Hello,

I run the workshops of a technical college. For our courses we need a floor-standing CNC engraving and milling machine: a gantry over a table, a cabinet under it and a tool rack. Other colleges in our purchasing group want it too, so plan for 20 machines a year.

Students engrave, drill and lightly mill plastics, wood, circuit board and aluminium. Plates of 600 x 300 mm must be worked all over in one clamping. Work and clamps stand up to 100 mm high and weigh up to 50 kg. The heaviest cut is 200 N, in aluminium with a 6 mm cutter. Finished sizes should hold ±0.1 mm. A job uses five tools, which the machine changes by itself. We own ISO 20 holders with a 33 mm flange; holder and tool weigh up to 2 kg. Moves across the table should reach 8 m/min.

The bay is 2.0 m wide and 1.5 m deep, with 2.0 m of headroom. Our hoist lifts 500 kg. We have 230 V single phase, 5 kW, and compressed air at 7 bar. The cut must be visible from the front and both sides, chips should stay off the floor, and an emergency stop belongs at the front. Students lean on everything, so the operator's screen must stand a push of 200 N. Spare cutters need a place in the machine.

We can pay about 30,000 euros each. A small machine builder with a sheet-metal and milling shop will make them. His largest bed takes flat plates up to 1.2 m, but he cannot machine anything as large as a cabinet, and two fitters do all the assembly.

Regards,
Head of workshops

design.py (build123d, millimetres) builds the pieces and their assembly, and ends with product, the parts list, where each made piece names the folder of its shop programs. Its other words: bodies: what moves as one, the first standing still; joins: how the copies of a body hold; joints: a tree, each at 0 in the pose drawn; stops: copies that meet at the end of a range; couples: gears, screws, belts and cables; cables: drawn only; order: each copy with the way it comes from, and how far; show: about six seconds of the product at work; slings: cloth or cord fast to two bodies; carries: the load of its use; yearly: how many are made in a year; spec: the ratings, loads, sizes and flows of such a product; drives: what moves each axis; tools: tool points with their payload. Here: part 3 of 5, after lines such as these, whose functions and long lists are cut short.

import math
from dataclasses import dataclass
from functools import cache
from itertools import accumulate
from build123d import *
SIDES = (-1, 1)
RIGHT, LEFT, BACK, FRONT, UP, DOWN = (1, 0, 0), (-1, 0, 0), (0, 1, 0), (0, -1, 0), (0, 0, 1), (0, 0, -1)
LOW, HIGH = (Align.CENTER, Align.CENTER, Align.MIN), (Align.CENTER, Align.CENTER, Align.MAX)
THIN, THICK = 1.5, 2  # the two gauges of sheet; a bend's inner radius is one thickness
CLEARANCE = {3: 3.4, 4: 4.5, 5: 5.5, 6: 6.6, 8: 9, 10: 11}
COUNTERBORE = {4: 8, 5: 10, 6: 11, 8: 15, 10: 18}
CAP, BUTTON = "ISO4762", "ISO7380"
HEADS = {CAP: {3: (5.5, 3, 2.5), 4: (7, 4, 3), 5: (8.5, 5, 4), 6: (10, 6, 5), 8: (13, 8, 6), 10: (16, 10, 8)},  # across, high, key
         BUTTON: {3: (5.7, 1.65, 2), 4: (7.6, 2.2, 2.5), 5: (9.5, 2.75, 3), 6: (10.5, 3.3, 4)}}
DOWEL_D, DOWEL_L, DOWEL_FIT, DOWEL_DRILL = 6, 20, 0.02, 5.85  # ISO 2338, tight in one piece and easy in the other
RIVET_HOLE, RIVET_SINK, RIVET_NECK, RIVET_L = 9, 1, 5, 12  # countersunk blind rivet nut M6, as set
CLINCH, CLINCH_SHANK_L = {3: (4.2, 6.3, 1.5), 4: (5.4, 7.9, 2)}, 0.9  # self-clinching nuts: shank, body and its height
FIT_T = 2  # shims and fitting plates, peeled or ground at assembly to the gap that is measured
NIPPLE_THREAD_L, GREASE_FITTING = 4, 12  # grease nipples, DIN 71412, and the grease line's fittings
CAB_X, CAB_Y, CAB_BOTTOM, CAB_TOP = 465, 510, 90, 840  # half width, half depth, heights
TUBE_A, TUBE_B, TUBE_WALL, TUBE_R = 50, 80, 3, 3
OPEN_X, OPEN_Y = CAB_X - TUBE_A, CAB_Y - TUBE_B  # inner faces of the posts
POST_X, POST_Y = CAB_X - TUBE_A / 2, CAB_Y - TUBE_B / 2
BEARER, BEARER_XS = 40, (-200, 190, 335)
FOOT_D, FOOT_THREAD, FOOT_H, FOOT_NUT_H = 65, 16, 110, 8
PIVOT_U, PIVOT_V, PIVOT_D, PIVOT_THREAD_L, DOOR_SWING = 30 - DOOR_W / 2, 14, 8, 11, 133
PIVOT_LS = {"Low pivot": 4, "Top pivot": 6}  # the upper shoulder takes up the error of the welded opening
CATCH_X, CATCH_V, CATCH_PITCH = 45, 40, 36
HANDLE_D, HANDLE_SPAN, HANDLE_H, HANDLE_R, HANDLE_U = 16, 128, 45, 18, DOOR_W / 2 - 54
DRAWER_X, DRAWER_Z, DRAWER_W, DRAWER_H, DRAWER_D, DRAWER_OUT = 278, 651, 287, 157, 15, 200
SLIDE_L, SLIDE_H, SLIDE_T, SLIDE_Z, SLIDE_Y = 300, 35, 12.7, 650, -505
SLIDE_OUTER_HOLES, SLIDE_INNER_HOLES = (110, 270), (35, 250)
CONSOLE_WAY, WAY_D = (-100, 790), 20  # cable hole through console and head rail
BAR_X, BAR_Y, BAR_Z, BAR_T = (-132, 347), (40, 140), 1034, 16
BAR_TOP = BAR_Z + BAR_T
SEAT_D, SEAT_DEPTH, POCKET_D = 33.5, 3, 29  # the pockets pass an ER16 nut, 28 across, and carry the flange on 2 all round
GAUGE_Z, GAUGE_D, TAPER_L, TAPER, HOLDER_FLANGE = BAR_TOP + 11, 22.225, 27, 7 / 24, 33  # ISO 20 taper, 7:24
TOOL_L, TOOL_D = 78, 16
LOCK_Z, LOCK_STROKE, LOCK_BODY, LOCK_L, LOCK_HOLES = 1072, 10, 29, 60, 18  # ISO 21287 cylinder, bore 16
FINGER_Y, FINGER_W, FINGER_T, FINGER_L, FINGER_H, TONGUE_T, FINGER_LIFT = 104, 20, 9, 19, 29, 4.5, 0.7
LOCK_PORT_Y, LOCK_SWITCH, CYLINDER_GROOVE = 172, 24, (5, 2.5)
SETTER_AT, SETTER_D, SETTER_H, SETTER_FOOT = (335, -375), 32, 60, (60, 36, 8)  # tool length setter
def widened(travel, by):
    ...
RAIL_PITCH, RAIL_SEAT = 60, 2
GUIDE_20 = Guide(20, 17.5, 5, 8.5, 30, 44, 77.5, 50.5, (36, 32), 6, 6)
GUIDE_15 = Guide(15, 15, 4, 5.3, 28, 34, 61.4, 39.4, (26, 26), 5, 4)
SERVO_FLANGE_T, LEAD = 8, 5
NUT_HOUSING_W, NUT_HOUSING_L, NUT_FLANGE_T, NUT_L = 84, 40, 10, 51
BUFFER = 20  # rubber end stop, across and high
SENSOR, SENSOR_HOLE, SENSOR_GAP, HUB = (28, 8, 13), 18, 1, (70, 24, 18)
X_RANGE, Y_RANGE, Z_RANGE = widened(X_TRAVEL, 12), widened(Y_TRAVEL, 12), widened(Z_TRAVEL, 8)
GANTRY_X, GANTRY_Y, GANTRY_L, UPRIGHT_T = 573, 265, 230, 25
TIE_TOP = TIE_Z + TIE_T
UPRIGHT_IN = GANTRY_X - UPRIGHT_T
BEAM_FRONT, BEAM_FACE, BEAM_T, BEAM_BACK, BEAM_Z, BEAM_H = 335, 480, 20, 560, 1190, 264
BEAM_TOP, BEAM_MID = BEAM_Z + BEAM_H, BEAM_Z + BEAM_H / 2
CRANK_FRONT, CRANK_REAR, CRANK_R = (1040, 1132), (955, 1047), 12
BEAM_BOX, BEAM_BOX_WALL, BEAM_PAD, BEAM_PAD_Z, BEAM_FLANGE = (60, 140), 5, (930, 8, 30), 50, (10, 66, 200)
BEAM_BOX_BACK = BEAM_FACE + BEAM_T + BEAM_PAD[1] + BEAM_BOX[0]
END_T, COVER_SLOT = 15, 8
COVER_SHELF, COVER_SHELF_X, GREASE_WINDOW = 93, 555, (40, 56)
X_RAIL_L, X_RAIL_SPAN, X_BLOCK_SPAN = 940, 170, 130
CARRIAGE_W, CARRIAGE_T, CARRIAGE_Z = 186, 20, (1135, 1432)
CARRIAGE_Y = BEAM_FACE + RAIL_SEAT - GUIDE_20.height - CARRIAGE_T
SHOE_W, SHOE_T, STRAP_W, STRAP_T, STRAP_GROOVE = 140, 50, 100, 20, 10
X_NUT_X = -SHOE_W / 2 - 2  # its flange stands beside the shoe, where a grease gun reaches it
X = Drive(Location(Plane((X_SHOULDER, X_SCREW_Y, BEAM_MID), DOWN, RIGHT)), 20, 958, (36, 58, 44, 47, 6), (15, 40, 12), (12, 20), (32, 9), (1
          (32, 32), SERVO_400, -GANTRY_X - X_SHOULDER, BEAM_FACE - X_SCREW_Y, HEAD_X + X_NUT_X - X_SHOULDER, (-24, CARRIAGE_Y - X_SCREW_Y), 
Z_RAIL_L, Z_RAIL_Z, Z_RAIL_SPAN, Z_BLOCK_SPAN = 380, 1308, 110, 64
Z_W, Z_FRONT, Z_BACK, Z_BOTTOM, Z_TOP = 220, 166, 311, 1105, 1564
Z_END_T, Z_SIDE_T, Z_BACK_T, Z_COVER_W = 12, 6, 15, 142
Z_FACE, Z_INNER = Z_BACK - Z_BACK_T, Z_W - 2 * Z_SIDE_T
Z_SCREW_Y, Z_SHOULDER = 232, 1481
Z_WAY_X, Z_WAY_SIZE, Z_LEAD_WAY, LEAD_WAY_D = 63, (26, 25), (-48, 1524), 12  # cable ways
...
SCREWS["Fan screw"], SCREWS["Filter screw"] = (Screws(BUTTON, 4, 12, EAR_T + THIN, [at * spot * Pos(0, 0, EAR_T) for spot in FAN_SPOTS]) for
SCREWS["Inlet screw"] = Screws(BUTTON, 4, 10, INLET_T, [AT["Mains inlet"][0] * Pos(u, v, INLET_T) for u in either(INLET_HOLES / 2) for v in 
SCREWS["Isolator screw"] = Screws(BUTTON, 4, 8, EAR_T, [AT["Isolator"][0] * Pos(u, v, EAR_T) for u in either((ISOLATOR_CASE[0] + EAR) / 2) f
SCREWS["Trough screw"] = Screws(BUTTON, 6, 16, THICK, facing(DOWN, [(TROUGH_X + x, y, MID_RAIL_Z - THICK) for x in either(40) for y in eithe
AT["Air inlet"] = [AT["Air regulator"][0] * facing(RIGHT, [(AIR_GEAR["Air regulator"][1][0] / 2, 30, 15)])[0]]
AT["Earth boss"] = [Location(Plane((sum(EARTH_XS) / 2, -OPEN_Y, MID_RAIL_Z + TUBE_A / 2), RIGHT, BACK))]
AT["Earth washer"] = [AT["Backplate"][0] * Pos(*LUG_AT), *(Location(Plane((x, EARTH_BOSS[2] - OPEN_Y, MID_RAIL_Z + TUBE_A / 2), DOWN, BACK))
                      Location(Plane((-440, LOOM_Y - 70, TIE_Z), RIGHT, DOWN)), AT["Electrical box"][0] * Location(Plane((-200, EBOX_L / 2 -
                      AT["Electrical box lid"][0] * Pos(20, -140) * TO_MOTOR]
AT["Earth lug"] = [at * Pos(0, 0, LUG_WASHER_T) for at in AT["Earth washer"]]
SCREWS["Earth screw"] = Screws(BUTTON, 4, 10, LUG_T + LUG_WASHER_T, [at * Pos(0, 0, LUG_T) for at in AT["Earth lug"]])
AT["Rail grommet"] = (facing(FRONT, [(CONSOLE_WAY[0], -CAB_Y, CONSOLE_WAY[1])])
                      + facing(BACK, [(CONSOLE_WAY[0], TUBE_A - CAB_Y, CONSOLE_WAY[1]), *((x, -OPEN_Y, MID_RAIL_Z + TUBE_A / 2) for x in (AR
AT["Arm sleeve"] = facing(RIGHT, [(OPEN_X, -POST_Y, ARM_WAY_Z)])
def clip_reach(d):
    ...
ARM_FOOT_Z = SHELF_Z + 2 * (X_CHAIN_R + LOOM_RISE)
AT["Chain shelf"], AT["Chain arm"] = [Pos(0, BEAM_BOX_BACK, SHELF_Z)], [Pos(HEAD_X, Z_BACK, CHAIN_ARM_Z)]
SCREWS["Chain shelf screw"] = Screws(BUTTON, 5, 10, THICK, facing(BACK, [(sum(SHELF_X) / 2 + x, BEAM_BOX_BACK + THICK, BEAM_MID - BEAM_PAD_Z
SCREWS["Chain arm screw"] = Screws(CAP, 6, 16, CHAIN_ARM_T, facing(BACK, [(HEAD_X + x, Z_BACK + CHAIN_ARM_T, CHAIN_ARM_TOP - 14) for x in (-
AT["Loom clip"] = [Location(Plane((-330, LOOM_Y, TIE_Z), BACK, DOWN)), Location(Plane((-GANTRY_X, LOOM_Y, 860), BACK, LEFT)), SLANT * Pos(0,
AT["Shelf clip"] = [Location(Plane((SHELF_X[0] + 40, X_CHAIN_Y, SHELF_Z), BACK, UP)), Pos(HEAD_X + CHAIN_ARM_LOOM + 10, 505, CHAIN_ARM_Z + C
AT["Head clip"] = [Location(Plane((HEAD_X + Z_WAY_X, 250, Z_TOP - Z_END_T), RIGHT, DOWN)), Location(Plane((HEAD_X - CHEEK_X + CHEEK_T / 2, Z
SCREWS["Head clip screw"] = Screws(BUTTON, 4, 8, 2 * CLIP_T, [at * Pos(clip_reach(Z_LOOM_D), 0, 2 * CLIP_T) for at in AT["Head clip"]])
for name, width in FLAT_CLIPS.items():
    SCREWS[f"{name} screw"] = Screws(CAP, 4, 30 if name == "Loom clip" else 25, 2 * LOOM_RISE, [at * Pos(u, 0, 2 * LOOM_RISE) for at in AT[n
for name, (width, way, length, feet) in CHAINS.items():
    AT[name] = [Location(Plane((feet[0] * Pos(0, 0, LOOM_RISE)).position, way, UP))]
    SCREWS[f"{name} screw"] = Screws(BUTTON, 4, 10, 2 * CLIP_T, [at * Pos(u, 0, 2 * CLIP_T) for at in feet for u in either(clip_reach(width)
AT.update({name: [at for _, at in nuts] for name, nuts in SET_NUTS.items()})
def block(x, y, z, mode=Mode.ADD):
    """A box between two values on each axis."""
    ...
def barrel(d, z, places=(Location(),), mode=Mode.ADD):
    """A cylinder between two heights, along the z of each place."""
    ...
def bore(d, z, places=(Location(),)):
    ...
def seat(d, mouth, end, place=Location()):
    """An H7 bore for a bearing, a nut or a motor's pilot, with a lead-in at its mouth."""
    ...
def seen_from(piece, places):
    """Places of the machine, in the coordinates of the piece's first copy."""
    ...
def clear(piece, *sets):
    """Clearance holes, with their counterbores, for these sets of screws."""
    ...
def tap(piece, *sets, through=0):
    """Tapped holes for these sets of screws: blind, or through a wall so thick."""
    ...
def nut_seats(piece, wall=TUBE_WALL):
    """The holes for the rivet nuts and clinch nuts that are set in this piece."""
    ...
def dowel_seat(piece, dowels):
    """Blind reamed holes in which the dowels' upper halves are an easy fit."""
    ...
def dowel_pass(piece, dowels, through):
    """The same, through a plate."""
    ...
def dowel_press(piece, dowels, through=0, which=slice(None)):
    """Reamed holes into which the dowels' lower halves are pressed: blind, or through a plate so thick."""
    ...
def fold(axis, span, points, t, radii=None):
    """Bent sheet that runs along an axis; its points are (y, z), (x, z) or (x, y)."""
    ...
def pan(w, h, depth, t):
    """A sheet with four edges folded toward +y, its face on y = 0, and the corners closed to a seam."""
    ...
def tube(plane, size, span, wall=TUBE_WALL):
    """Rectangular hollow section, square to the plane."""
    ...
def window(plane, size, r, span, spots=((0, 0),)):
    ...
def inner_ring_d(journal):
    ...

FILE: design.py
def make_upright(name):
    front, rear, step = -GANTRY_L / 2, GANTRY_L / 2, BEAM_Z - TIE_TOP
    neck, seat, back = BEAM_FRONT - GANTRY_Y, BEAM_FACE + BEAM_T - GANTRY_Y, BEAM_BACK - GANTRY_Y
    knee, throat = (rear, CRANK_REAR[0] - TIE_TOP), (neck, CRANK_FRONT[1] - TIE_TOP)
    with BuildPart() as upright:
        with BuildSketch(Plane.YZ):
            Polygon((front, 0), (rear, 0), knee, (back, CRANK_REAR[1] - TIE_TOP), (back, step + BEAM_H), (seat, step + BEAM_H), (seat, step), (neck, step), throat,
                    (front, CRANK_FRONT[0] - TIE_TOP), align=None)
            fillet([vertices().sort_by_distance((*corner, 0))[0] for corner in (knee, throat)], CRANK_R)  # the cutter's radius
            with Locations((seat - 6, step)):
                Circle(6, mode=Mode.SUBTRACT)  # relief for the beam plate's corner
        extrude(amount=UPRIGHT_T / 2, both=True)
        clear(name, "Upright side screw", "Beam screw")
        tap(name, "Upright screw", "Beam lid screw", "Beam flange screw")
        dowel_seat(name, "Upright dowel")
        dowel_press(name, "Beam dowel")
        if name == "Left upright":
            tap(name, "Loom clip screw")
            bore(LEAD_WAY_D, either(UPRIGHT_T), seen_from(name, facing(RIGHT, [(-UPRIGHT_X, *X_LEAD_WAY)])))  # the X sensors' cable
    return upright.part


def make_left_upright():
    return make_upright("Left upright")


def make_right_upright():
    return make_upright("Right upright")


def make_beam_plate():
    with BuildPart() as plate:
        block(either(GANTRY_X), (0, BEAM_T), either(BEAM_H / 2))
        window(Plane.XZ, (X_RAIL_L + 20, GUIDE_20.size + 4), 8, (-RAIL_SEAT, 0), [(0, z + 2) for z in either(X_RAIL_SPAN / 2)])  # each rail bears on its seat's lower flank
        clear("Beam plate", "X housing screw", "End plate screw", "Beam box screw")
        tap("Beam plate", "X rail screw", "Beam screw", "X sensor screw", "X hub screw", through=BEAM_T)
        dowel_press("Beam plate", "X housing dowel", BEAM_T)
        dowel_press("Beam plate", "End plate dowel", BEAM_T)
        # the plate rests on the uprights' steps, and their dowels stand in blind, upright slots
        window(Plane.XZ, DOWEL_SLOT, DOWEL_SLOT_R, (-BEAM_T, DOWEL_SLOT_DEPTH - BEAM_T), [(at.position.X, at.position.Z) for at in seen_from("Beam plate", AT["Beam dowel"])])
    return plate.part


def make_beam_box():  # its flanges take the beam's twist into the uprights
    with BuildPart() as box:
        tube(Plane.YZ, BEAM_BOX, either(UPRIGHT_IN - FIT_T - BEAM_FLANGE[0]), BEAM_BOX_WALL)
        seats = [at * Pos(0, 0, -SCREWS["Beam box screw"].grip - BEAM_PAD[1]) for at in SCREWS["Beam box screw"].seats]
        bore(COUNTERBORE[6], (-BEAM_BOX_WALL, 0), seen_from("Beam box", seats))  # room for the tap and the screws' ends
        tap("Beam box", "Chain shelf screw", through=BEAM_BOX_WALL)
    return box.part


def make_beam_pad():  # milled on the welded box, so that the beam plate is drawn onto a flat face
    length, thickness, width = BEAM_PAD
    with BuildPart() as pad:
        block(either(length / 2), (0, thickness), either(width / 2))
        tap("Beam pad", "Beam box screw", through=thickness)
    return pad.part


def make_beam_flange():
    with BuildPart() as flange:
        with BuildSketch():
            RectangleRounded(*BEAM_FLANGE[1:], 3)
        extrude(amount=BEAM_FLANGE[0])
        clear("Beam flange", "Beam flange screw")
    return flange.part


def make_end_plate(name):
    with BuildPart() as plate:
        block(either(END_T / 2), (BEAM_FRONT - BEAM_FACE, 0), either(BEAM_H / 2))
        tap(name, "End plate screw", "Beam cover screw", "Beam lid screw")
        if name == "Motor end plate":
            seat(X.servo.pilot, 0, END_T, *seen_from(name, AT["X motor"]))
            tap(name, "X motor screw", through=END_T)
            dowel_seat(name, "End plate dowel")
    return plate.part


def make_motor_end_plate():
    return make_end_plate("Motor end plate")


def make_far_end_plate():
    return make_end_plate("Far end plate")


def make_beam_cover():
    t = THICK
    with BuildPart() as cover:
        block(either(GANTRY_X), (-t, 0), (0, BEAM_H - COVER_SLOT))
        block(either(COVER_SHELF_X + t), (-t, 0), (0, 3 * t), Mode.SUBTRACT)
        fold("x", either(COVER_SHELF_X), [(-t, 4 * t), (-t, 0), (COVER_SHELF, 0)], t)  # keeps chips from the screw
        window(Plane.XY, GREASE_WINDOW, 5, (0, t), [(X_NUT_X - NUT_FLANGE_T / 2, GREASE_WINDOW[1] / 2 + 5 * t)])  # under the nut's nipple at mid travel
        clear("Beam cover", "Beam cover screw")
    return cover.part


def make_beam_lid():
    depth = BEAM_BACK - BEAM_FRONT + 2 * THIN + 0.5
    with BuildPart() as lid:
        fold("x", either(GANTRY_X), [(depth, -18), (depth, THIN), (-THIN, THIN)], THIN)
        clear("Beam lid", "Beam lid screw")
    return lid.part


def make_chain_shelf():  # the X chain rolls on it
    with BuildPart() as shelf:
        fold("x", SHELF_X, [(0, BEAM_MID - BEAM_PAD_Z + 12 - SHELF_Z), (0, -THICK), (SHELF_W, -THICK), (SHELF_W, 20)], THICK)
        clear("Chain shelf", "Chain shelf screw")
        nut_seats("Chain shelf", THICK)
    return shelf.part


# ---------------------------------------------------------------- carriage and Z housing

def make_carriage_plate():
    half, toe, height = CARRIAGE_W / 2, SHOE_W / 2, CARRIAGE_Z[1] - CARRIAGE_Z[0]
    with BuildPart() as plate:
        with BuildSketch(Plane.XZ):
            Polygon((-toe, 0), (toe, 0), (half, half - toe), (half, height), (-half, height), (-half, half - toe), align=None)
        extrude(amount=-CARRIAGE_T)
        clear("Carriage plate", "X block screw", "Shoe rear screw")
        tap("Carriage plate", "X carrier screw", through=CARRIAGE_T)
        tap("Carriage plate", "Strap rear screw")
    return plate.part


def make_carriage_shoe():  # reaches under the beam's cover
    with BuildPart() as shoe:
        block(either(SHOE_W / 2), (0, CARRIAGE_Y - Z_BACK), either(SHOE_T / 2))
        tap("Carriage shoe", "Shoe rear screw", "Shoe front screw")
        dowel_seat("Carriage shoe", "Shoe dowel")
    return shoe.part


def make_carriage_strap():  # reaches over the beam's cover, whose edge runs in its groove
    groove = BEAM_FRONT - THICK - 2 - Z_BACK
    with BuildPart() as strap:
        block(either(STRAP_W / 2), (0, CARRIAGE_Y + CARRIAGE_T - Z_BACK), (0, STRAP_T))
        block(either(STRAP_W / 2), (groove, groove + STRAP_GROOVE), (0, BEAM_TOP - COVER_SLOT + 1 - CARRIAGE_Z[1]), Mode.SUBTRACT)
        clear("Carriage strap", "Strap rear screw")
        tap("Carriage strap", "Strap front screw")
    return strap.part


def make_chain_arm():  # carries the X chain's end and the cables over the beam's lid
    t, back, foot = CHAIN_ARM_T, BEAM_BOX_BACK + 4 - Z_BACK, ARM_FOOT_Z - CHAIN_ARM_Z
    toe = X_CHAIN_Y + clip_reach(HEAD_LOOM_W) + CLIP_W - Z_BACK
    with BuildPart() as arm:
        fold("x", CHAIN_ARM_X, [(0, CHAIN_ARM_TOP - CHAIN_ARM_Z), (0, 0), (back, 0), (back, foot), (toe, foot)], t)
        block((CHAIN_ARM_X[0], X_CHAIN_X - CHAIN_FOOT / 2 - 4), (back, toe), (foot, foot + 4 * t), Mode.SUBTRACT)  # the cables rise here
        clear("Chain arm", "Chain arm screw")
        tap("Chain arm", "X chain screw", "Shelf clip screw", through=t)
    return arm.part


def make_z_back_plate():
    name, half = "Z back plate", (Z_TOP - Z_BOTTOM) / 2 - Z_END_T
    with BuildPart() as plate:
        block(either(Z_INNER / 2), (0, Z_BACK_T), either(half))
        window(Plane.XZ, (GUIDE_15.size + 4, Z_RAIL_L + 32), 6, (-RAIL_SEAT, 0), [(x + 2, Z_RAIL_Z - Z_MID - 10) for x in either(Z_RAIL_SPAN / 2)])  # the rails' seats
        window(Plane.XZ, (Z_WAY_SIZE[0], 2 * Z_WAY_SIZE[1]), 8, (-Z_BACK_T, 0), [(Z_WAY_X, half)])  # the spindle's cables and hoses
        bore(LEAD_WAY_D, (0, Z_BACK_T), facing(BACK, [(Z_LEAD_WAY[0], 0, Z_LEAD_WAY[1] - Z_MID)]))  # the Z sensors' cable
        clear(name, "Z housing screw", "Shoe front screw", "Strap front screw")
        tap(name, "Z rail screw", "Chain arm screw", "Z sensor screw", "Z hub screw", through=Z_BACK_T)
        tap(name, "Z top screw", "Z bottom screw", "Z side screw")
        dowel_press(name, "Z housing dowel", Z_BACK_T)
        dowel_press(name, "Shoe dowel", Z_BACK_T)
        dowel_press(name, "Z top dowel")
        dowel_press(name, "Z bottom dowel")
    return plate.part


def make_z_top_plate():
    with BuildPart() as plate:
        block(either(Z_W / 2), (Z_FRONT - Z_SCREW_Y, Z_BACK - Z_SCREW_Y), (0, Z_END_T))
        seat(Z.servo.pilot, Z_END_T, 0)
        clear("Z top plate", "Z top screw")
        tap("Z top plate", "Z motor screw", through=Z_END_T)
        tap("Z top plate", "Z cover screw", "Head clip screw")
        dowel_pass("Z top plate", "Z top dowel", Z_END_T)
    return plate.part


def make_z_bottom_plate():
    with BuildPart() as plate:
        block(either(Z_INNER / 2), (Z_FRONT - Z_SCREW_Y, Z_BACK - Z_SCREW_Y), (0, Z_END_T))
        seat(Z.tail_bearing[0], Z_END_T, Z_SHOULDER - Z.thread - Z.tail_bearing[1] - 0.5 - Z_BOTTOM)  # the outer ring floats in it
        bore(Z.tail_bearing[0] - 4, (0, Z_END_T))
        bore(6, (0, Z_END_T), [Pos(0, Z.buffer_y)])
        clear("Z bottom plate", "Z bottom screw")
        tap("Z bottom plate", "Z cover screw", "Z side screw")
        dowel_pass("Z bottom plate", "Z bottom dowel", Z_END_T)
    return plate.part


def make_z_side_plate():
    with BuildPart() as plate:
        block(either(Z_SIDE_T / 2), (Z_FRONT - Z_BACK, 0), (0, Z_TOP - Z_END_T - Z_BOTTOM - 0.3))
        clear("Z side plate", "Z side screw")
    return plate.part


def make_z_cover():
    with BuildPart() as cover:
        with BuildSketch(Plane.XZ):
            RectangleRounded(Z_COVER_W, Z_TOP - Z_BOTTOM, 2)
        extrude(amount=THICK)
        clear("Z cover", "Z cover screw")
    return cover.part


# ---------------------------------------------------------------- slide

def make_saddle():
    low, top = CHEEK_Z - CHEEK_H / 2 - SADDLE_Z, SADDLE_TOP - SADDLE_Z
    upper, lower = (at.position.Z - SADDLE_Z + s * BUFFER - end for at, s, end in zip(AT["Z buffer"], SIDES, Z_RANGE[::-1]))
    with BuildPart() as saddle:
        block(either(SADDLE_W / 2), (0, SADDLE_T), (low, top))
        window(Plane.XZ, (Z.housing_w + 4, 2 * (top - upper)), 6, (-SADDLE_T, 0), [(0, top)])  # the notches' floors meet the buffers
        window(Plane.XZ, (BUFFER + 12, 2 * (lower - low)), 6, (-SADDLE_T, 0), [(0, low)])
        clear("Saddle", "Z block screw", "Cheek screw")
        tap("Saddle", "Z carrier screw", through=SADDLE_T)
        dowel_press("Saddle", "Saddle dowel", SADDLE_T)
    return saddle.part


def make_cheek():
    with BuildPart() as cheek:
        block(either(CHEEK_T / 2), (0, SADDLE_Y - CHEEK_Y), either(CHEEK_H / 2))
        tap("Cheek", "Cheek screw", "Slide plate screw")
        tap("Cheek", "Head clip screw", through=CHEEK_T)
        dowel_seat("Cheek", "Saddle dowel")
        dowel_seat("Cheek", "Slide plate dowel")
    return cheek.part


def make_slide_plate():
    with BuildPart() as plate:
        block(either(PLATE_W / 2), (0, PLATE_T), (0, PLATE_Z[1] - PLATE_Z[0]))
        clear("Slide plate", "Slide plate screw")
        tap("Slide plate", "Adapter screw", through=PLATE_T)
        tap("Slide plate", "Hood screw")
        dowel_press("Slide plate", "Slide plate dowel", PLATE_T)
        dowel_press("Slide plate", "Adapter dowel", PLATE_T)
    return plate.part

def make_spindle_adapter():
    with BuildPart() as adapter:
        block(either(ADAPTER_W / 2), (0, ADAPTER_T), (0, ADAPTER_Z[1] - ADAPTER_Z[0]))
        clear("Spindle adapter", "Adapter screw", "Spindle screw")
        dowel_pass("Spindle adapter", "Adapter dowel", ADAPTER_T)
        dowel_press("Spindle adapter", "Spindle dowel", ADAPTER_T, which=slice(1))
        # the upper dowel sits in the spindle, and this blind slot shuts it in
        window(Plane.XZ, DOWEL_SLOT, DOWEL_SLOT_R, (-DOWEL_SLOT_DEPTH, 0), [(0, SPINDLE_DOWEL_ZS[1] - ADAPTER_Z[0])])
    return adapter.part


def make_hood_front():  # the hood is too deep to fold under the brake's ram: its corners are welded
    with BuildPart() as front:
        with BuildSketch(Plane.XZ):
            Rectangle(HOOD_W, HOOD_H, align=(Align.CENTER, Align.MIN))
            SlotOverall(2 * ARCH_H, ARCH_W, rotation=90, mode=Mode.SUBTRACT)
        extrude(amount=-THIN)
    return front.part


def make_hood_side():
    with BuildPart() as side:
        block(either(THIN / 2), (THIN, CHEEK_Y - HOOD_FRONT), (0, HOOD_H))
        clear("Hood side", "Hood screw")
    return side.part


# ---------------------------------------------------------------- arm and control box

def make_arm_flange():
    with BuildPart() as flange:
        with BuildSketch(Plane.YZ):
            RectangleRounded(TUBE_B, TUBE_B, TUBE_R)
        extrude(amount=ARM_FLANGE_T)
        tap("Arm flange", "Arm screw", through=ARM_FLANGE_T)
        bore(WAY_D, (0, ARM_FLANGE_T), facing(RIGHT, [(0, 0, ARM_WAY_Z - ARM_Z)]))
    return flange.part


MITRE = Plane((0, 0, 0), z_dir=(1, 0, 1))


def make_arm_tube():
    with BuildPart() as arm:
        tube(Plane.YZ, (ARM, ARM), (CAB_X + ARM_FLANGE_T - ARM_X, ARM))
        split(bisect_by=MITRE, keep=Keep.BOTTOM)
    return arm.part


def make_arm_riser():
    with BuildPart() as arm:
        tube(Plane.XY, (ARM, ARM), (-ARM, PENDANT_Z - ARM_CAP_T - ARM_Z))
        split(bisect_by=MITRE, keep=Keep.TOP)
    return arm.part


def make_arm_cap():
    with BuildPart() as cap:
        with BuildSketch():
            RectangleRounded(ARM_CAP, ARM_CAP, 8)
        extrude(amount=ARM_CAP_T)
        bore(2 * WAY_D, (0, ARM_CAP_T))
        tap("Arm cap", "Control box screw", through=ARM_CAP_T)
    return cap.part


def box_end(size, corners):
    """A flat top or bottom for a folded shell, rounded like its bends."""
    with BuildSketch() as outline:
        Polygon(*size, align=None)
        fillet([vertices().sort_by_distance((*size[k], 0))[0] for k in corners], 2 * THICK)
    extrude(outline.sketch, amount=THICK, dir=UP)


PENDANT_PLAN = [(PENDANT_W / 2, -PENDANT_D), (PENDANT_W / 2, 0), (-PENDANT_W / 2, 0), (-PENDANT_W / 2, -PENDANT_D)]


def make_control_box_shell():
    with BuildPart() as shell:
        fold("z", (0, PENDANT_W - 2 * THICK), PENDANT_PLAN, THICK)
        nut_seats("Control box shell", THICK)
    return shell.part


def make_control_box_bottom():
    with BuildPart() as bottom:
        box_end(PENDANT_PLAN, (1, 2))
        bore(2 * WAY_D, (0, THICK), [Pos(0, -POST_Y - PENDANT_Y)])
        clear("Control box bottom", "Control box screw")
        nut_seats("Control box bottom", THICK)
    return bottom.part


def make_control_box_top():
    with BuildPart() as top:
        box_end(PENDANT_PLAN, (1, 2))
    return top.part


def make_control_box_face():
    with BuildPart() as face:
        pan(FACE_W, FACE_W, FACE_D, THIN)
        window(Plane.XZ, SCREEN_WINDOW, WINDOW_R, (-THIN, 0), [(0, SCREEN_UP)])
        window(Plane.XZ, SMALL_WINDOW, WINDOW_R, (-THIN, 0), [(x, SMALL_AT[1]) for x in either(SMALL_AT[0])])
        clear("Control box face", "Face screw")
    return face.part


# ---------------------------------------------------------------- electrical box and air box

def box_plan(xs, ys):
    depth, half = xs[1] - xs[0], (ys[1] - ys[0]) / 2
    return [(-depth, -half), (0, -half), (0, half), (-depth, half)]


def box_foot(xs, y, s):
    """Folded out of an end wall: s is -1 at the front and 1 at the rear."""
    t = THICK
    fold("x", (xs[0] + 4 * t - xs[1], BEARER_XS[2] + 12 - xs[1]), [(y - s * t, 4 * t), (y - s * t, 0), (y + s * BOX_FOOT, 0)][::s], t)


def make_electrical_box():
    t, (left, half) = THICK, box_plan(EBOX_X, EBOX_Y)[3]
    with BuildPart() as shell:
        fold("z", (t, EBOX_H - t), [(left + t, -half), (0, -half), (0, half), (left + t, half)], t)
        nut_seats("Electrical box", t)
    return shell.part


def make_electrical_box_bottom():  # its ends are the box's feet
    with BuildPart() as bottom:
        box_end(box_plan(EBOX_X, widened(EBOX_Y, BOX_FOOT)), (0, 1, 2, 3))
        clear("Electrical box bottom", "Box foot screw")
    return bottom.part


def make_electrical_box_rim():  # the lid's gasket presses on it
    with BuildPart() as rim:
        with BuildSketch():
            Rectangle(EBOX_L, EBOX_H - 2 * THICK)
            RectangleRounded(EBOX_L - 2 * EBOX_RIM, EBOX_H - 2 * EBOX_RIM, 4, mode=Mode.SUBTRACT)
        extrude(amount=-THICK)
        nut_seats("Electrical box rim", THICK)
    return rim.part


def make_electrical_box_top():
    with BuildPart() as top:
        box_end(box_plan(EBOX_X, EBOX_Y), (1, 2))
        window(Plane.XY, (24, 2 * ENTRY_YS[-1] + 20), 5, (0, THICK), [(ENTRY_X - EBOX_X[1], ENTRY_Y - EBOX_MID)])
        nut_seats("Electrical box top", THICK)
    return top.part


def make_electrical_box_lid():
    with BuildPart() as lid:
        with BuildSketch():
            RectangleRounded(EBOX_L - 2, EBOX_H - 2 * THICK, 4)
            with Locations(*FILTER_AT):
                Circle(FAN / 2 - 3, mode=Mode.SUBTRACT)
        extrude(amount=THIN)
        clear("Electrical box lid", "Box lid screw", "Fan screw")
        nut_seats("Electrical box lid", THIN)
    return lid.part


def make_backplate():  # it comes out through the lid's opening
    t = BACKPLATE_T
    with BuildPart() as plate:
        with BuildSketch():
            RectangleRounded(*BACKPLATE, 4)
        extrude(amount=-t)
        clear("Backplate", "Backplate screw")
        tap("Backplate", "DIN rail screw", "Gear screw", "Earth screw", through=t)
        bore(CLINCH[3][0], (0, t), seen_from("Backplate", AT["Standoff"]))
    return plate.part


def make_relay_board():
    with BuildPart() as board:
        Box(*BOARD, BOARD_T, align=LOW)
        with GridLocations(*BOARD_HOLES, 2, 2):
            Hole(3.2 / 2)
    return board.part


def make_air_box():
    t, plan = THICK, box_plan(ABOX_X, ABOX_Y)
    half = plan[3][1]
    with BuildPart() as shell:
        fold("z", (2 * t, ABOX_H - t), plan[:3], t)
        box_foot(ABOX_X, -half, -1)
        block((-t, 0), either(half - 4 * t), (0, 2 * t))
        clear("Air box", "Box foot screw")
        nut_seats("Air box", t)
    return shell.part


def make_air_box_end():
    t, (left, half) = THICK, box_plan(ABOX_X, ABOX_Y)[3]
    with BuildPart() as end:
        block((left, -t), (half - t, half), (2 * t, ABOX_H - t))
        box_foot(ABOX_X, half, 1)
        window(Plane.XZ, AIR_WINDOW, 8, (-half, t - half), [(left / 2 + 3, ABOX_H / 2)])  # the gauge is read, and the gear is reached, from the rear door
        clear("Air box end", "Box foot screw")
    return end.part


def make_air_box_top():
    with BuildPart() as top:
        box_end(box_plan(ABOX_X, ABOX_Y), (1,))
    return top.part


def make_cable_trough():  # the Y chain rolls on it
    half, t = TROUGH_W / 2, THICK
    with BuildPart() as trough:
        block(either(half - 3 * t), either(OPEN_Y + 28), (0, t))
        fold("y", either(OPEN_Y - 5), [(half, -22), (half, t), (-half, t), (-half, -22)], t)
        clear("Cable trough", "Trough screw")
        nut_seats("Cable trough", t)
    return trough.part


# ---------------------------------------------------------------- bought parts

def turned(points):
    """Revolves a half section of (radius, height) about z."""
    with BuildSketch(Plane.XZ) as section:
        Polygon(*points, align=None)
    revolve(section.sketch, Axis.Z)


def hexagon(flats, z, mode=Mode.ADD):
    with BuildSketch(Plane.XY.offset(z[0])) as outline:
        RegularPolygon(flats / 2, 6, major_radius=False)
    extrude(outline.sketch, amount=z[1] - z[0], dir=UP, mode=mode)


@cache
def make_screw(head, d, length):
    across, high, key = HEADS[head][d]
    r, tip = across / 2, min(0.12 * d, 0.6)
    crown = [(r, 0.9 * high), (r - 0.1 * high, high)] if head == CAP else [(r, 0.15 * high), (0.9 * r, 0.4 * high), (0.62 * key, high)]
    with BuildPart() as screw:
        turned([(0, -length), (d / 2 - tip, -length), (d / 2, tip - length), (d / 2, 0), (r, 0), *crown, (0, high)])
        hexagon(key, (0.45 * high, high), Mode.SUBTRACT)
    return screw.part


def make_ring(inside, outside, width):
    with BuildPart() as ring:
        Cylinder(outside / 2, width, align=LOW)
        Hole(inside / 2)
    return ring.part


def make_nut(d, flats, height):
    with BuildPart() as nut:
        hexagon(flats, (0, height))
        Hole(d / 2)
    return nut.part


def make_stop_nut():
    with BuildPart() as nut:
        hexagon(7, (0, 3.2))
        barrel(6.2, (3.2, 5))  # collar round the nylon ring
        Hole(2)
    return nut.part


def make_rivet_nut():  # setting folds its neck to a collar behind the wall, which is left out
    r, neck = RIVET_HOLE / 2, CLEARANCE[6] / 2
    with BuildPart() as nut:
        turned([(neck, 0), (r + RIVET_SINK, 0), (r, -RIVET_SINK), (r, 0.4 - RIVET_L), (r - 0.4, -RIVET_L), (3, -RIVET_L), (3, -RIVET_NECK), (neck, -RIVET_NECK)])
    return nut.part


def make_clinch_nut(d):
    shank, body, height = CLINCH[d]
    with BuildPart() as nut:
        barrel(body, (0, height))
        barrel(shank, (-CLINCH_SHANK_L, 0))
        Hole(d / 2)
    return nut.part


def make_dowel():
    with BuildPart() as dowel:
        Cylinder(DOWEL_D / 2, DOWEL_L, align=LOW)
        chamfer(edges().filter_by(GeomType.CIRCLE), 0.6)
    return dowel.part


def make_foot():
    r = FOOT_D / 2
    with BuildPart() as foot:
        turned([(0, 0), (r - 2, 0), (r, 2), (r, 9), (r - 9, 15), (17, 17), (15, 24), (0, 24)])
        hexagon(27, (24, 36))
        barrel(FOOT_THREAD, (36, FOOT_H))
    return foot.part


def make_handle():
    half, reach = HANDLE_SPAN / 2, HANDLE_H - HANDLE_D / 2
    with BuildPart() as handle:
        with BuildLine(Plane.YZ) as path:
            FilletPolyline((0, -half), (-reach, -half), (-reach, half), (0, half), radius=HANDLE_R)
        with BuildSketch(Plane.XZ):
            with Locations((0, -half)):
                Circle(HANDLE_D / 2)
        sweep(path=path.line)
        bore(6, (-14 - THIN, 0), HANDLE_SEATS)
    return handle.part


def make_pivot(name):
    shoulder = PIVOT_LS[name]
    with BuildPart() as pivot:
        turned([(0, -PIVOT_THREAD_L), (2.4, -PIVOT_THREAD_L), (3, 0.6 - PIVOT_THREAD_L), (3, 0), (PIVOT_D / 2, 0), (PIVOT_D / 2, shoulder),
                (6.5, shoulder), (6.5, shoulder + 4.5), (6, shoulder + 5), (0, shoulder + 5)])
        hexagon(4, (shoulder + 2, shoulder + 5), Mode.SUBTRACT)
    return pivot.part


def make_door_catch():
    """Its poles reach over the door's edge to the steel skin."""
    with BuildPart() as catch:
        block(either(CATCH_PITCH / 2 + 7), (CATCH_V - 10, CATCH_V + 6), (0, EAR_T))
        block(either(11), (CATCH_V - 10, CATCH_V + 6), (0, 17))
        block(either(11), (THIN, CATCH_V), (5, 17))
        bore(CLEARANCE[3], (0, EAR_T), [Pos(u, CATCH_V - 2) for u in either(CATCH_PITCH / 2)])
    return catch.part


def make_slide_channel():
    with BuildPart() as channel:
        block((0, SLIDE_L), either(SLIDE_H / 2), (0, SLIDE_T - 1.5))
        block((0, SLIDE_L), either(SLIDE_H / 2 - 5), (3.5, SLIDE_T), Mode.SUBTRACT)
        block((0, SLIDE_L), either(SLIDE_H / 2 - 1.5), (5, SLIDE_T - 3), Mode.SUBTRACT)
        block((SLIDE_L - 20 - DRAWER_OUT, SLIDE_L - 10), (5, 11), (0, 3.5), Mode.SUBTRACT)
        bore(4, (0, 3.5), [Pos(u, 0) for u in SLIDE_OUTER_HOLES])
    return channel.part


def make_slide_runner():
    with BuildPart() as runner:
        block((0, SLIDE_L - 5), either(SLIDE_H / 2 - 5.2), (5.1, SLIDE_T))
        block((0, SLIDE_L - 5), either(SLIDE_H / 2 - 1.6), (5.1, SLIDE_T - 3.1))
        block((SLIDE_L - 20, SLIDE_L - 10), (5.5, 10.5), (1, 5.1))
        bore(4, (0, SLIDE_T), [Pos(u, 0) for u in SLIDE_INNER_HOLES])
    return runner.part


def make_push_button():
    with BuildPart() as button:
        turned([(0, -18), (11, -18), (11, 0), (14, 0), (14, 4), (12.5, 6), (11.3, 6), (11.3, 4.5), (10.8, 4.5), (10.8, 6), (0, 6)])
    return button.part


def make_stop_button():
    with BuildPart() as button:
        turned([(0, -18), (11, -18), (11, 0), (14, 0), (14, 6), (9, 6), (9, 12), (15, 12), (15, 18), (12, 22), (0, 24)])
    return button.part


def make_button_nut():
    with BuildPart() as nut:
        barrel(28, (-THIN - 5, -THIN))
        with Locations((0, 0, -THIN)):
            with PolarLocations(14, 6):
                Hole(1.2)
        bore(22, (-10, 0))
    return nut.part


def make_button_contacts():
    with BuildPart() as contacts:
        block(either(15), either(19), (-24, -12))
        block(either(10), either(19), (-47, -24))
        bore(22, (-18, -12))
    return contacts.part


def rail_section(guide, length, play, mode=Mode.ADD):
    w, waist, h = guide.size / 2 + play, 0.365 * guide.size + play, guide.rail_h
    half = [(w, -play), (w, 0.45 * h), (waist, 0.58 * h), (waist, 0.68 * h), (w, 0.8 * h), (w, 0.95 * h + play), (w - 0.05 * h, h + play)]
    with BuildSketch(Plane.YZ) as section:
        Polygon(*half, *[(-y, z) for y, z in reversed(half)], align=None)
    extrude(section.sketch, amount=length / 2, both=True, mode=mode)


def make_rail(guide, length):
    with BuildPart() as rail:
        rail_section(guide, length, 0)
        with Locations(*[(x, 0, guide.rail_h) for x in rail_holes(length)]):
            CounterBoreHole(0.6 * guide.screw, 0.95 * guide.screw, guide.sink)
    return rail.part


@cache
def make_guide_block(guide):
    with BuildPart() as carriage:
        block(either(guide.steel_l / 2), either(guide.block_w / 2), (4.5, guide.height))
        block(either(guide.block_l / 2), either(guide.block_w / 2 - 0.6), (4.5, guide.height - 1.3))  # end caps and wipers
        rail_section(guide, guide.block_l, 0.05, Mode.SUBTRACT)
        bore(guide.screw, (-guide.depth, 0), block_seats([Location()], guide, 0))
        bore(guide.nipple, (-NIPPLE_THREAD_L - 1, 0), [block_port(guide)])
    return carriage.part


def make_ball_screw(drive):  # its right-hand ball groove is left out
    r, j, stub, tail, end = drive.d / 2, drive.journal[0] / 2, drive.stub[0] / 2, drive.tail[0] / 2, drive.thread
    low, groove = -drive.journal[1] - drive.stub[1], end + drive.tail_bearing[1]
    with BuildPart() as screw:
        turned([(0, low), (stub - 0.5, low), (stub, low + 0.5), (stub, -drive.journal[1]), (j, -drive.journal[1]), (j, 0), (r - 0.8, 0), (r, 0.8), (r, end - 0.8), (r - 0.8, end),
                (tail, end), (tail, groove), (drive.tail[2] / 2, groove), (drive.tail[2] / 2, groove + drive.tail[3]), (tail, groove + drive.tail[3]),
                (tail, end + drive.tail[1] - 0.5), (tail - 0.5, end + drive.tail[1]), (0, end + drive.tail[1])])
    return screw.part


def make_ball_nut(drive):
    body, flange, flats, circle, screw = drive.nut
    with BuildPart() as nut:
        Cylinder(flange / 2, NUT_FLANGE_T, align=HIGH)
        Box(flange, flats, NUT_FLANGE_T, align=HIGH, mode=Mode.INTERSECT)
        bore(CLEARANCE[screw], (-NUT_FLANGE_T, 0), [Pos(*spot) for spot in nut_holes(drive)])
        Cylinder(body / 2 - 0.01, NUT_L - NUT_FLANGE_T, align=LOW)
        chamfer(edges().filter_by(GeomType.CIRCLE).sort_by(Axis.Z)[-1], 0.8)
        bore(drive.d + 0.1, (-NUT_FLANGE_T, NUT_L))
        bore(6, (-NIPPLE_THREAD_L - 1, 0), [nut_port(drive)])
    return nut.part


def make_nipple(d, angle=0):
    """Its head leans toward x by the angle."""
    high = d + 1 if angle else d / 2
    with BuildPart() as nipple:
        barrel(d, (-NIPPLE_THREAD_L, 0))
        hexagon(d + 2, (0, high))
        head = [Pos(0, 0, high - 3 * bool(angle)) * Rot(0, angle, 0)]
        barrel(0.75 * d, (0, d + 2 * bool(angle)), head)
        with Locations(head[0] * Pos(0, 0, 0.8 * d + 3 * bool(angle))):
            Sphere(0.52 * d)
    return nipple.part


def make_grease_fitting(angle):
    """A push-in fitting for the grease line, whose socket leans toward x by the angle."""
    with BuildPart() as fitting:
        barrel(6, (-NIPPLE_THREAD_L, 0))
        hexagon(8, (0, GREASE_FITTING))
        barrel(7.5, (0, GREASE_FITTING), [Pos(0, 0, GREASE_FITTING / 2) * Rot(0, angle, 0)])
    return fitting.part


def make_inner_ring(journal, bearing):
    return make_ring(journal, inner_ring_d(journal), bearing[1])


def make_outer_ring(journal, bearing):
    return make_ring(inner_ring_d(journal) + 0.1, *bearing)


def lock_nut_h(drive):
    return drive.journal[2] - 4 - (drive is Z) * 2

def make_lock_nut(drive):
    with BuildPart() as nut:
        hexagon({12: 19, 15: 22, 20: 30}[drive.journal[0]], (0, lock_nut_h(drive)))
        Hole(drive.journal[0] / 2)
    return nut.part


def make_circlip(drive):
    inner, (back, lug, gap) = drive.tail[2] / 2, {10: (1.8, 3.3, 2.4), 15: (2.2, 3.6, 3.3), 20: (2.6, 4, 3.6)}[drive.tail[0]]
    with BuildPart() as clip:
        with BuildSketch():
            with Locations((0, 0.2 * back)):
                Circle(inner + 0.8 * back)  # it thins toward its lugs
            Rectangle(gap + 2 * lug, inner + lug, align=(Align.CENTER, Align.MAX))
            Circle(inner + lug, mode=Mode.INTERSECT)
            Circle(inner, mode=Mode.SUBTRACT)
            Rectangle(gap, 2 * inner, align=(Align.CENTER, Align.MAX), mode=Mode.SUBTRACT)
        extrude(amount=drive.tail[3] - 0.1)
    return clip.part


JAW_L = 8  # jaws of a coupling


def sectors(r, start, count, span, z, mode=Mode.ADD):
    """Evenly spaced wedges about z."""
    with BuildSketch(Plane.XY.offset(z[0])) as wedges:
        for k in range(count):
            a, b = (math.radians(start + 360 * k / count + turn) for turn in either(span / 2))
            Polygon((0.1 * math.cos(a), 0.1 * math.sin(a)), (r * math.cos(a), r * math.sin(a)), (r * math.cos(b), r * math.sin(b)), (0.1 * math.cos(b), 0.1 * math.sin(b)), align=None)
    extrude(wedges.sketch, amount=z[1] - z[0], dir=UP, mode=mode)


def make_coupling_hub(drive, shaft):
    d, length = drive.coupling
    with BuildPart() as hub:
        barrel(d, (-JAW_L / 2, length / 2))
        sectors(d, 60, 3, 80, either(JAW_L / 2), Mode.SUBTRACT)
        bore(drive.servo.shaft + 1, either(JAW_L / 2))
        bore(shaft, (0, length))
        block((0, d), either(0.5), (JAW_L / 2 + 2, length), Mode.SUBTRACT)  # the slit that its screw draws shut
        barrel(5.5, either(0.3 * d), facing(BACK, [(0.34 * d, 0, (length + JAW_L) / 4 + 1)]))
    return hub.part


def make_spider(drive):
    with BuildPart() as spider:
        barrel(drive.coupling[0] - 1, either(JAW_L / 2))
        bore(drive.servo.shaft + 0.2, either(JAW_L))
        with BuildPart(mode=Mode.SUBTRACT):
            sectors(drive.coupling[0], 0, 6, 40, either(JAW_L / 2))
            bore(drive.servo.shaft + 1, either(JAW_L))
    return spider.part


SERVO_PLUG, PLUG_WAY = 60, {"X": 70, "Y": 0, "Z": 90}  # from the motor's end to its socket, and the side that it is on


@cache
def make_servo(servo, plug_way):
    corners = [Rot(0, 0, a) * Pos(servo.circle / 2, 0) for a in (45, 135, 225, 315)]
    r, end = servo.flange / 2, -servo.length
    with BuildPart() as motor:
        turned([(0, end), (r - 6, end), (r - 4, end + 2), (r - 4, end + 14), (r - 4.6, end + 14.5), (r - 4, end + 15), (r - 4, end + 34), (r, end + 36), (r, -SERVO_FLANGE_T), (0, -SERVO_FLANGE_T)])
        with BuildSketch():
            RectangleRounded(servo.flange + 0.4, servo.flange + 0.4, 7)
        extrude(amount=-SERVO_FLANGE_T)
        barrel(servo.pilot - 0.02, (0, 3))
        bore(CLEARANCE[5], (-SERVO_FLANGE_T, 0), corners)
        bore(COUNTERBORE[5] + 0.5, (-SERVO_FLANGE_T - 34, -SERVO_FLANGE_T), corners)  # flutes for the screws' heads
        with Locations(Rot(0, 0, plug_way) * Pos(r + 6, 0, end + SERVO_PLUG)):
            Box(20, 20, 30)
        bore(servo.shaft + 0.1, (-40, 3))
    return motor.part


@cache
def make_servo_shaft(servo):
    with BuildPart() as shaft:
        barrel(servo.shaft, (-39.9, servo.shaft_l))
        chamfer(edges().sort_by(Axis.Z)[-1], 0.5)
    return shaft.part


def make_buffer_stud():
    with BuildPart() as stud:
        barrel(BUFFER, (0, 2))
        barrel(6, (-10, 0))
    return stud.part


def make_buffer():
    with BuildPart() as buffer:
        barrel(BUFFER, (2, BUFFER))
        fillet(edges().sort_by(Axis.Z)[-1], 2)
    return buffer.part


def make_sensor():
    with BuildPart() as sensor:
        block((0, SENSOR[0]), either(SENSOR[1] / 2), (0, SENSOR[2]))
        bore(3.2, (0, SENSOR[2]), [Pos(SENSOR_HOLE, 0)])
    return sensor.part


def make_sensor_hub():
    with BuildPart() as hub:
        Box(*HUB, align=LOW)
        fillet(edges().filter_by(Axis.Z), 3)
        bore(4.5, (0, HUB[2]), [Pos(u, 0) for u in either(HUB[0] / 2 - 6)])
    return hub.part


TAPER_TOP = GAUGE_D / 2 - TAPER_L * TAPER / 2
HOLDER_FLANGE_Z = BAR_TOP - SEAT_DEPTH - GAUGE_Z


def make_tool_holder():
    r, low = HOLDER_FLANGE / 2, HOLDER_FLANGE_Z
    with BuildPart() as holder:
        turned([(0, -46), (7, -46), (TOOL_D / 2, -45), (TOOL_D / 2, low), (r - 0.5, low), (r, low + 0.5), (r, low + SEAT_DEPTH), (r - 4, low + SEAT_DEPTH), (r - 4, -5), (r, -5), (r, -1),
                (GAUGE_D / 2, -1), (GAUGE_D / 2, 0), (TAPER_TOP, TAPER_L), (5, TAPER_L), (5, TAPER_L + 3), (3, TAPER_L + 3), (3, TAPER_L + 7), (4.25, TAPER_L + 8.25),
                (4.25, TAPER_L + 11), (3.5, TAPER_L + 12), (0, TAPER_L + 12)])
        bore(6, (-46, -26))
    return holder.part


def make_cutter():
    with BuildPart() as cutter:
        barrel(6, (-52, -26))
        turned([(0, -TOOL_L), (TOOL_D / 2, -TOOL_L), (TOOL_D / 2, -48), (3, -46.5), (0, -46.5)])
        for s in SIDES:  # two straight flutes leave the cutting edges
            block((s * 3.5, s * TOOL_D), (0, s * TOOL_D), (-TOOL_L, -52), Mode.SUBTRACT)
    return cutter.part


def make_spindle_body():
    half, (low, top), r, crown = SPINDLE_W / 2, BODY_Z, COWL_D / 2, BODY_Z[1] + COWL_H
    with BuildPart() as body:
        with BuildSketch(Plane.XY.offset(low)):
            Rectangle(SPINDLE_W, SPINDLE_W)
            chamfer(vertices(), 14)
            with GridLocations(SPINDLE_W - 11, SPINDLE_W - 11, 2, 2):
                Circle(6, mode=Mode.SUBTRACT)  # flutes over the tie bolts
        extrude(amount=top - low)
        block(either(half - 4), (8, half - 14), (top, top + 30))  # sensor compartment
        turned([(0, top), (r, top), (r, top + 4), (COWL_NECK / 2, crown - COWL_CAP_H), (0, crown - COWL_CAP_H)])  # the fan cowl's neck
        with BuildSketch(Plane.XZ):  # and its cap
            Polygon((0, crown - COWL_CAP_H), (r, crown - COWL_CAP_H), (r, crown), (0, crown), align=None)
            fillet(vertices().sort_by_distance((r, crown, 0))[0], 13)
            fillet(vertices().sort_by_distance((r, crown - COWL_CAP_H, 0))[0], 6)
        revolve(axis=Axis.Z)
        bore(GRILLE_D, (crown - 1, crown))
        with BuildSketch(Plane.XY.offset(crown)) as grille:  # the fan's inlet
            with Locations(*[at for at in GridLocations(GRILLE_PITCH, GRILLE_PITCH, 8, 8).local_locations if at.position.length < GRILLE_D / 2 - 4]):
                Rectangle(GRILLE_PITCH - 2, GRILLE_PITCH - 2)
        extrude(grille.sketch, amount=-6, mode=Mode.SUBTRACT)
        block(either(SPINDLE_BOX[0] / 2), (half, half + SPINDLE_BOX[1]), (SPINDLE_BOX_Z - SPINDLE_BOX[2] / 2, SPINDLE_BOX_Z + SPINDLE_BOX[2] / 2))
        dowel_seat("Spindle body", "Spindle dowel")
        bore(8, (-27, -11), seen_from("Spindle body", SCREWS["Spindle screw"].seats))
    return body.part


def make_spindle_nose():
    r = NOSE_D / 2
    with BuildPart() as nose:
        turned([(SHAFT_D / 2 + 0.05, NOSE_Z), (r - 3, NOSE_Z), (r, NOSE_Z + 3), (r, BODY_Z[0]), (0, BODY_Z[0]), (0, BODY_Z[0] - 10), (SHAFT_D / 2 + 0.05, BODY_Z[0] - 10)])
        bore(6, (-5, 1), facing(FRONT, [(0, -r, NOSE_PORT_Z)]))  # the seal air's drain
    return nose.part


def make_spindle_shaft():
    """With its taper, and the drawbar's claws shut under the pull stud's head."""
    r = SHAFT_D / 2
    with BuildPart() as shaft:
        turned([(GAUGE_D / 2, 0), (r - 1, 0), (r, 1), (r, 12), (r - 1, 13), (r, 14), (r, BODY_Z[0] - 10.1), (0, BODY_Z[0] - 10.1), (0, TAPER_L + 14), (4.6, TAPER_L + 14), (4.6, TAPER_L + 8.6),
                (3.8, TAPER_L + 7.8), (3.8, TAPER_L + 6), (TAPER_TOP, TAPER_L + 4), (TAPER_TOP, TAPER_L)])
    return shaft.part


ROD_END = BAR_Y[1] - FINGER_Y
LOCK_PORT = facing(FRONT, [(0, -LOCK_BODY / 2, BAR_Y[1] - LOCK_PORT_Y)])


def make_lock_cylinder():
    with BuildPart() as body:
        with BuildSketch():
            RectangleRounded(LOCK_BODY, LOCK_BODY, 3)
            with Locations((0, LOCK_BODY / 2), (LOCK_BODY / 2, 0), (-LOCK_BODY / 2, 0)):
                Rectangle(CYLINDER_GROOVE[0], 2 * CYLINDER_GROOVE[1], mode=Mode.SUBTRACT)  # T-slots for switches
            with Locations(*[Rot(0, 0, a) * Pos(LOCK_BODY / 2 - CYLINDER_GROOVE[1] + 0.75, 0) for a in (0, 90, 180)]):
                Rectangle(1.5, CYLINDER_GROOVE[0] + 1, mode=Mode.SUBTRACT)
        extrude(amount=-LOCK_L)
        bore(16.1, (-26 - LOCK_STROKE, -20))
        bore(8.1, (-20, 0))
        bore(4, (-9, 0), [Pos(u, u) for u in either(LOCK_HOLES / 2)])
        bore(5, (-4.5, 0), LOCK_PORT)
    return body.part


def make_lock_rod():
    with BuildPart() as rod:
        barrel(16, (-26, -20))
        barrel(8, (-20, ROD_END))
        bore(4, (ROD_END - 10, ROD_END))
    return rod.part


def make_lock_switch():
    width, depth = CYLINDER_GROOVE
    with BuildPart() as switch:
        block((-1.5, depth), either(width / 2 - 0.05), (0, LOCK_SWITCH))
        block((depth - 1.45, depth), either(width / 2 + 0.4), (0, LOCK_SWITCH))
    return switch.part


def make_tool_setter():  # its pad's stroke is left out
    r = SETTER_D / 2
    with BuildPart() as setter:
        with BuildSketch():
            RectangleRounded(*SETTER_FOOT[:2], 4)
        extrude(amount=SETTER_FOOT[2])
        turned([(0, 0), (r, 0), (r, SETTER_H - 18), (r - 6, SETTER_H - 12), (6, SETTER_H - 12), (6, SETTER_H - 5), (10, SETTER_H - 5), (10, SETTER_H), (0, SETTER_H)])
        clear("Tool setter", "Setter screw")
    return setter.part


FITTING_DROP, FITTING_ARM = 14, 16


def make_lock_fitting(span):
    with BuildPart() as fitting:
        barrel(5, (0, 3.5))
        hexagon(8, (-FITTING_DROP, 0))
        barrel(10, span, facing(RIGHT, [(0, 0, -FITTING_DROP)]))
    return fitting.part

def make_panel_computer():
    w, h, depth = SCREEN
    with BuildPart() as computer:
        Box(w, h, EAR_T, align=LOW)
        Box(w - 34, h - 12, depth, align=LOW)
        bore(6, (0, EAR_T), seen_from("Panel computer", AT["Screen stud"]))
    return computer.part


def make_screen_stud():
    with BuildPart() as stud:
        barrel(5.5, (0, 1))
        barrel(4, (1, 10))
    return stud.part


def make_gear(name):
    """Switchgear in its case, with two fixing ears, terminals at the front and cooling slots on the deep ones."""
    w, h, depth = GEAR_SIZES[name]
    with BuildPart() as case:
        Box(w, h, depth, align=LOW)
        Box(min(w, 30), h + 2 * EAR, EAR_T, align=LOW)
        bore(4.5, (0, EAR_T), [Pos(0, v) for v in either((h + EAR) / 2)])
        if name == "Air regulator":
            barrel(40, (depth, depth + 22), [Pos(0, 20)])  # gauge
            bore(AIR_PORT, (-10, 0), seen_from(name, AT["Air inlet"]))
        elif name == "Seal regulator":
            barrel(26, (depth, depth + 14), [Pos(0, 12)])  # gauge
        else:
            for s in SIDES:  # rows of terminals
                block(either(w / 2 - 3), (s * (h / 2 - 12), s * h / 2), (depth - 10, depth), Mode.SUBTRACT)
        if depth > 120:
            with Locations((0, 0, 32)):
                with GridLocations(9, 1, int(w // 9) - 1, 1):
                    Box(4, h, 50, mode=Mode.SUBTRACT)  # heat sink
    return case.part


def make_din_rail():
    length, width, height = DIN_RAIL
    t, web = DIN_RAIL_T, 27 / 2
    with BuildPart() as rail:
        fold("x", either(length / 2), [(-width / 2, height - t), (-web, height - t), (-web, 0), (web, 0), (web, height - t), (width / 2, height - t)], t, (0.8,) * 4)
        clear("DIN rail", "DIN rail screw")
    return rail.part


def make_rail_gear(name):
    """Switchgear whose foot hooks behind the flanges of the top-hat rail."""
    (w, h, depth), (_, width, height) = RAIL_GEAR[name], DIN_RAIL
    with BuildPart() as case:
        block(either(w / 2 - 0.1), either(h / 2), (2.5, depth))
        block(either(w), either(width / 2 - 0.6), (0, height), Mode.SUBTRACT)
        block(either(w), either(width / 2 + 0.05), (height - DIN_RAIL_T - 0.05, height), Mode.SUBTRACT)
        for s in SIDES:  # rows of terminals
            block(either(w / 2 - 3), (s * (h / 2 - 12), s * h / 2), (depth - 10, depth), Mode.SUBTRACT)
    return case.part


def make_backplate_boss():
    with BuildPart() as boss:
        barrel(BOSS_D, (0, BOSS_H))
        bore(6, (2, BOSS_H))
    return boss.part


def make_lid_gasket():
    with BuildPart() as gasket:
        with BuildSketch():
            Rectangle(2 * LID_U + GASKET_W, 2 * LID_V + GASKET_W)
            Rectangle(2 * LID_U - GASKET_W, 2 * LID_V - GASKET_W, mode=Mode.SUBTRACT)
        extrude(amount=GASKET_T)
        clear("Lid gasket", "Box lid screw")
    return gasket.part


def make_filter():
    """A louvred frame round its mat."""
    with BuildPart() as frame:
        with BuildSketch():
            RectangleRounded(FILTER, FILTER, 6)
        extrude(amount=FILTER_T)
        with Locations((0, 0, FILTER_T)):
            with GridLocations(1, 12, 1, 8):
                Box(FAN_HOLES - 14, 7, 5, align=HIGH, mode=Mode.SUBTRACT)
        bore(CLEARANCE[4], (0, EAR_T), FAN_SPOTS)
        bore(9, (EAR_T, FILTER_T), FAN_SPOTS)
    return frame.part


def make_air_inlet():
    with BuildPart() as plug:
        turned([(0, -8), (AIR_PORT / 2, -8), (AIR_PORT / 2, 0), (6, 0), (6, 13), (4.5, 14), (4.5, 17), (6, 18), (6, 20), (5, 21), (5, 26), (0, 26)])
        hexagon(17, (0, 6))
        Hole(7.2 / 2)
    return plug.part


def make_cable_entry():
    with BuildPart() as entry:
        with BuildSketch():
            RectangleRounded(38, 2 * (ENTRY_YS[-1] + ENTRY_PITCH + 9), 6)
            for y, d in zip(ENTRY_YS, ENTRY_DS.values()):
                with Locations((0, y)):
                    Circle(d / 2 + 0.2, mode=Mode.SUBTRACT)
        extrude(amount=12)
        bore(4.5, (0, 12), [Pos(0, y) for y in either(ENTRY_YS[-1] + ENTRY_PITCH)])
    return entry.part


def make_isolator():
    h, w, depth = ISOLATOR_CASE
    with BuildPart() as switch:
        with BuildSketch():
            RectangleRounded(h, w, 6)
        extrude(amount=depth)
        Box(h + 2 * EAR, w - 6, EAR_T, align=LOW)
        barrel(WAY_D - 1, (-SWITCH_T - 8, 0))  # the feed's gland
        bore(8, (depth - 10, depth))
        clear("Isolator", "Isolator screw")
    return switch.part


def make_isolator_knob():
    with BuildPart() as knob:
        Box(48, 48, EAR_T, align=LOW)
        barrel(30, (EAR_T, 10))
        block(either(5), either(17), (10, 22))
        barrel(8, (-10, 0))
    return knob.part


def make_mains_inlet():
    """Angled, so that its connector hangs down from it."""
    mouth = facing(LEFT, [(0, 0, INLET_RISE)])
    with BuildPart() as inlet:
        with BuildSketch():
            RectangleRounded(INLET, INLET, 6)
        extrude(amount=INLET_T)
        barrel(54, (0, INLET_RISE))
        barrel(62, (-28, 85), mouth)
        bore(57, (40, 85), mouth)
        barrel(6, (40, 80), [mouth[0] * Rot(0, 0, a) * Pos(12.5, 0) for a in (0, 120, 240)])
        bore(4.5, (0, INLET_T), [Pos(u, v) for u in either(INLET_HOLES / 2) for v in either(INLET_HOLES / 2)])
    return inlet.part


def make_fan():
    with BuildPart() as fan:
        with BuildSketch():
            RectangleRounded(FAN, FAN, 5)
            Circle(FAN / 2 - 3, mode=Mode.SUBTRACT)
            Circle(22)
            with PolarLocations(39, 7):
                Rectangle(42, 5, rotation=20)
        extrude(amount=FAN_T)
        bore(4, (0, FAN_T), FAN_SPOTS)
    return fan.part


def make_clip(d):
    r = d / 2 + CLIP_T
    with BuildPart() as clip:
        barrel(2 * r, either(CLIP_W / 2), facing(BACK, [(0, 0, r)]))
        block((0, clip_reach(d) + CLIP_W / 2), either(CLIP_W / 2), (0, 2 * CLIP_T))
        bore(d, either(CLIP_W), facing(BACK, [(0, 0, r)]))
        bore(4.4, (0, 2 * CLIP_T), [Pos(clip_reach(d), 0)])
    return clip.part
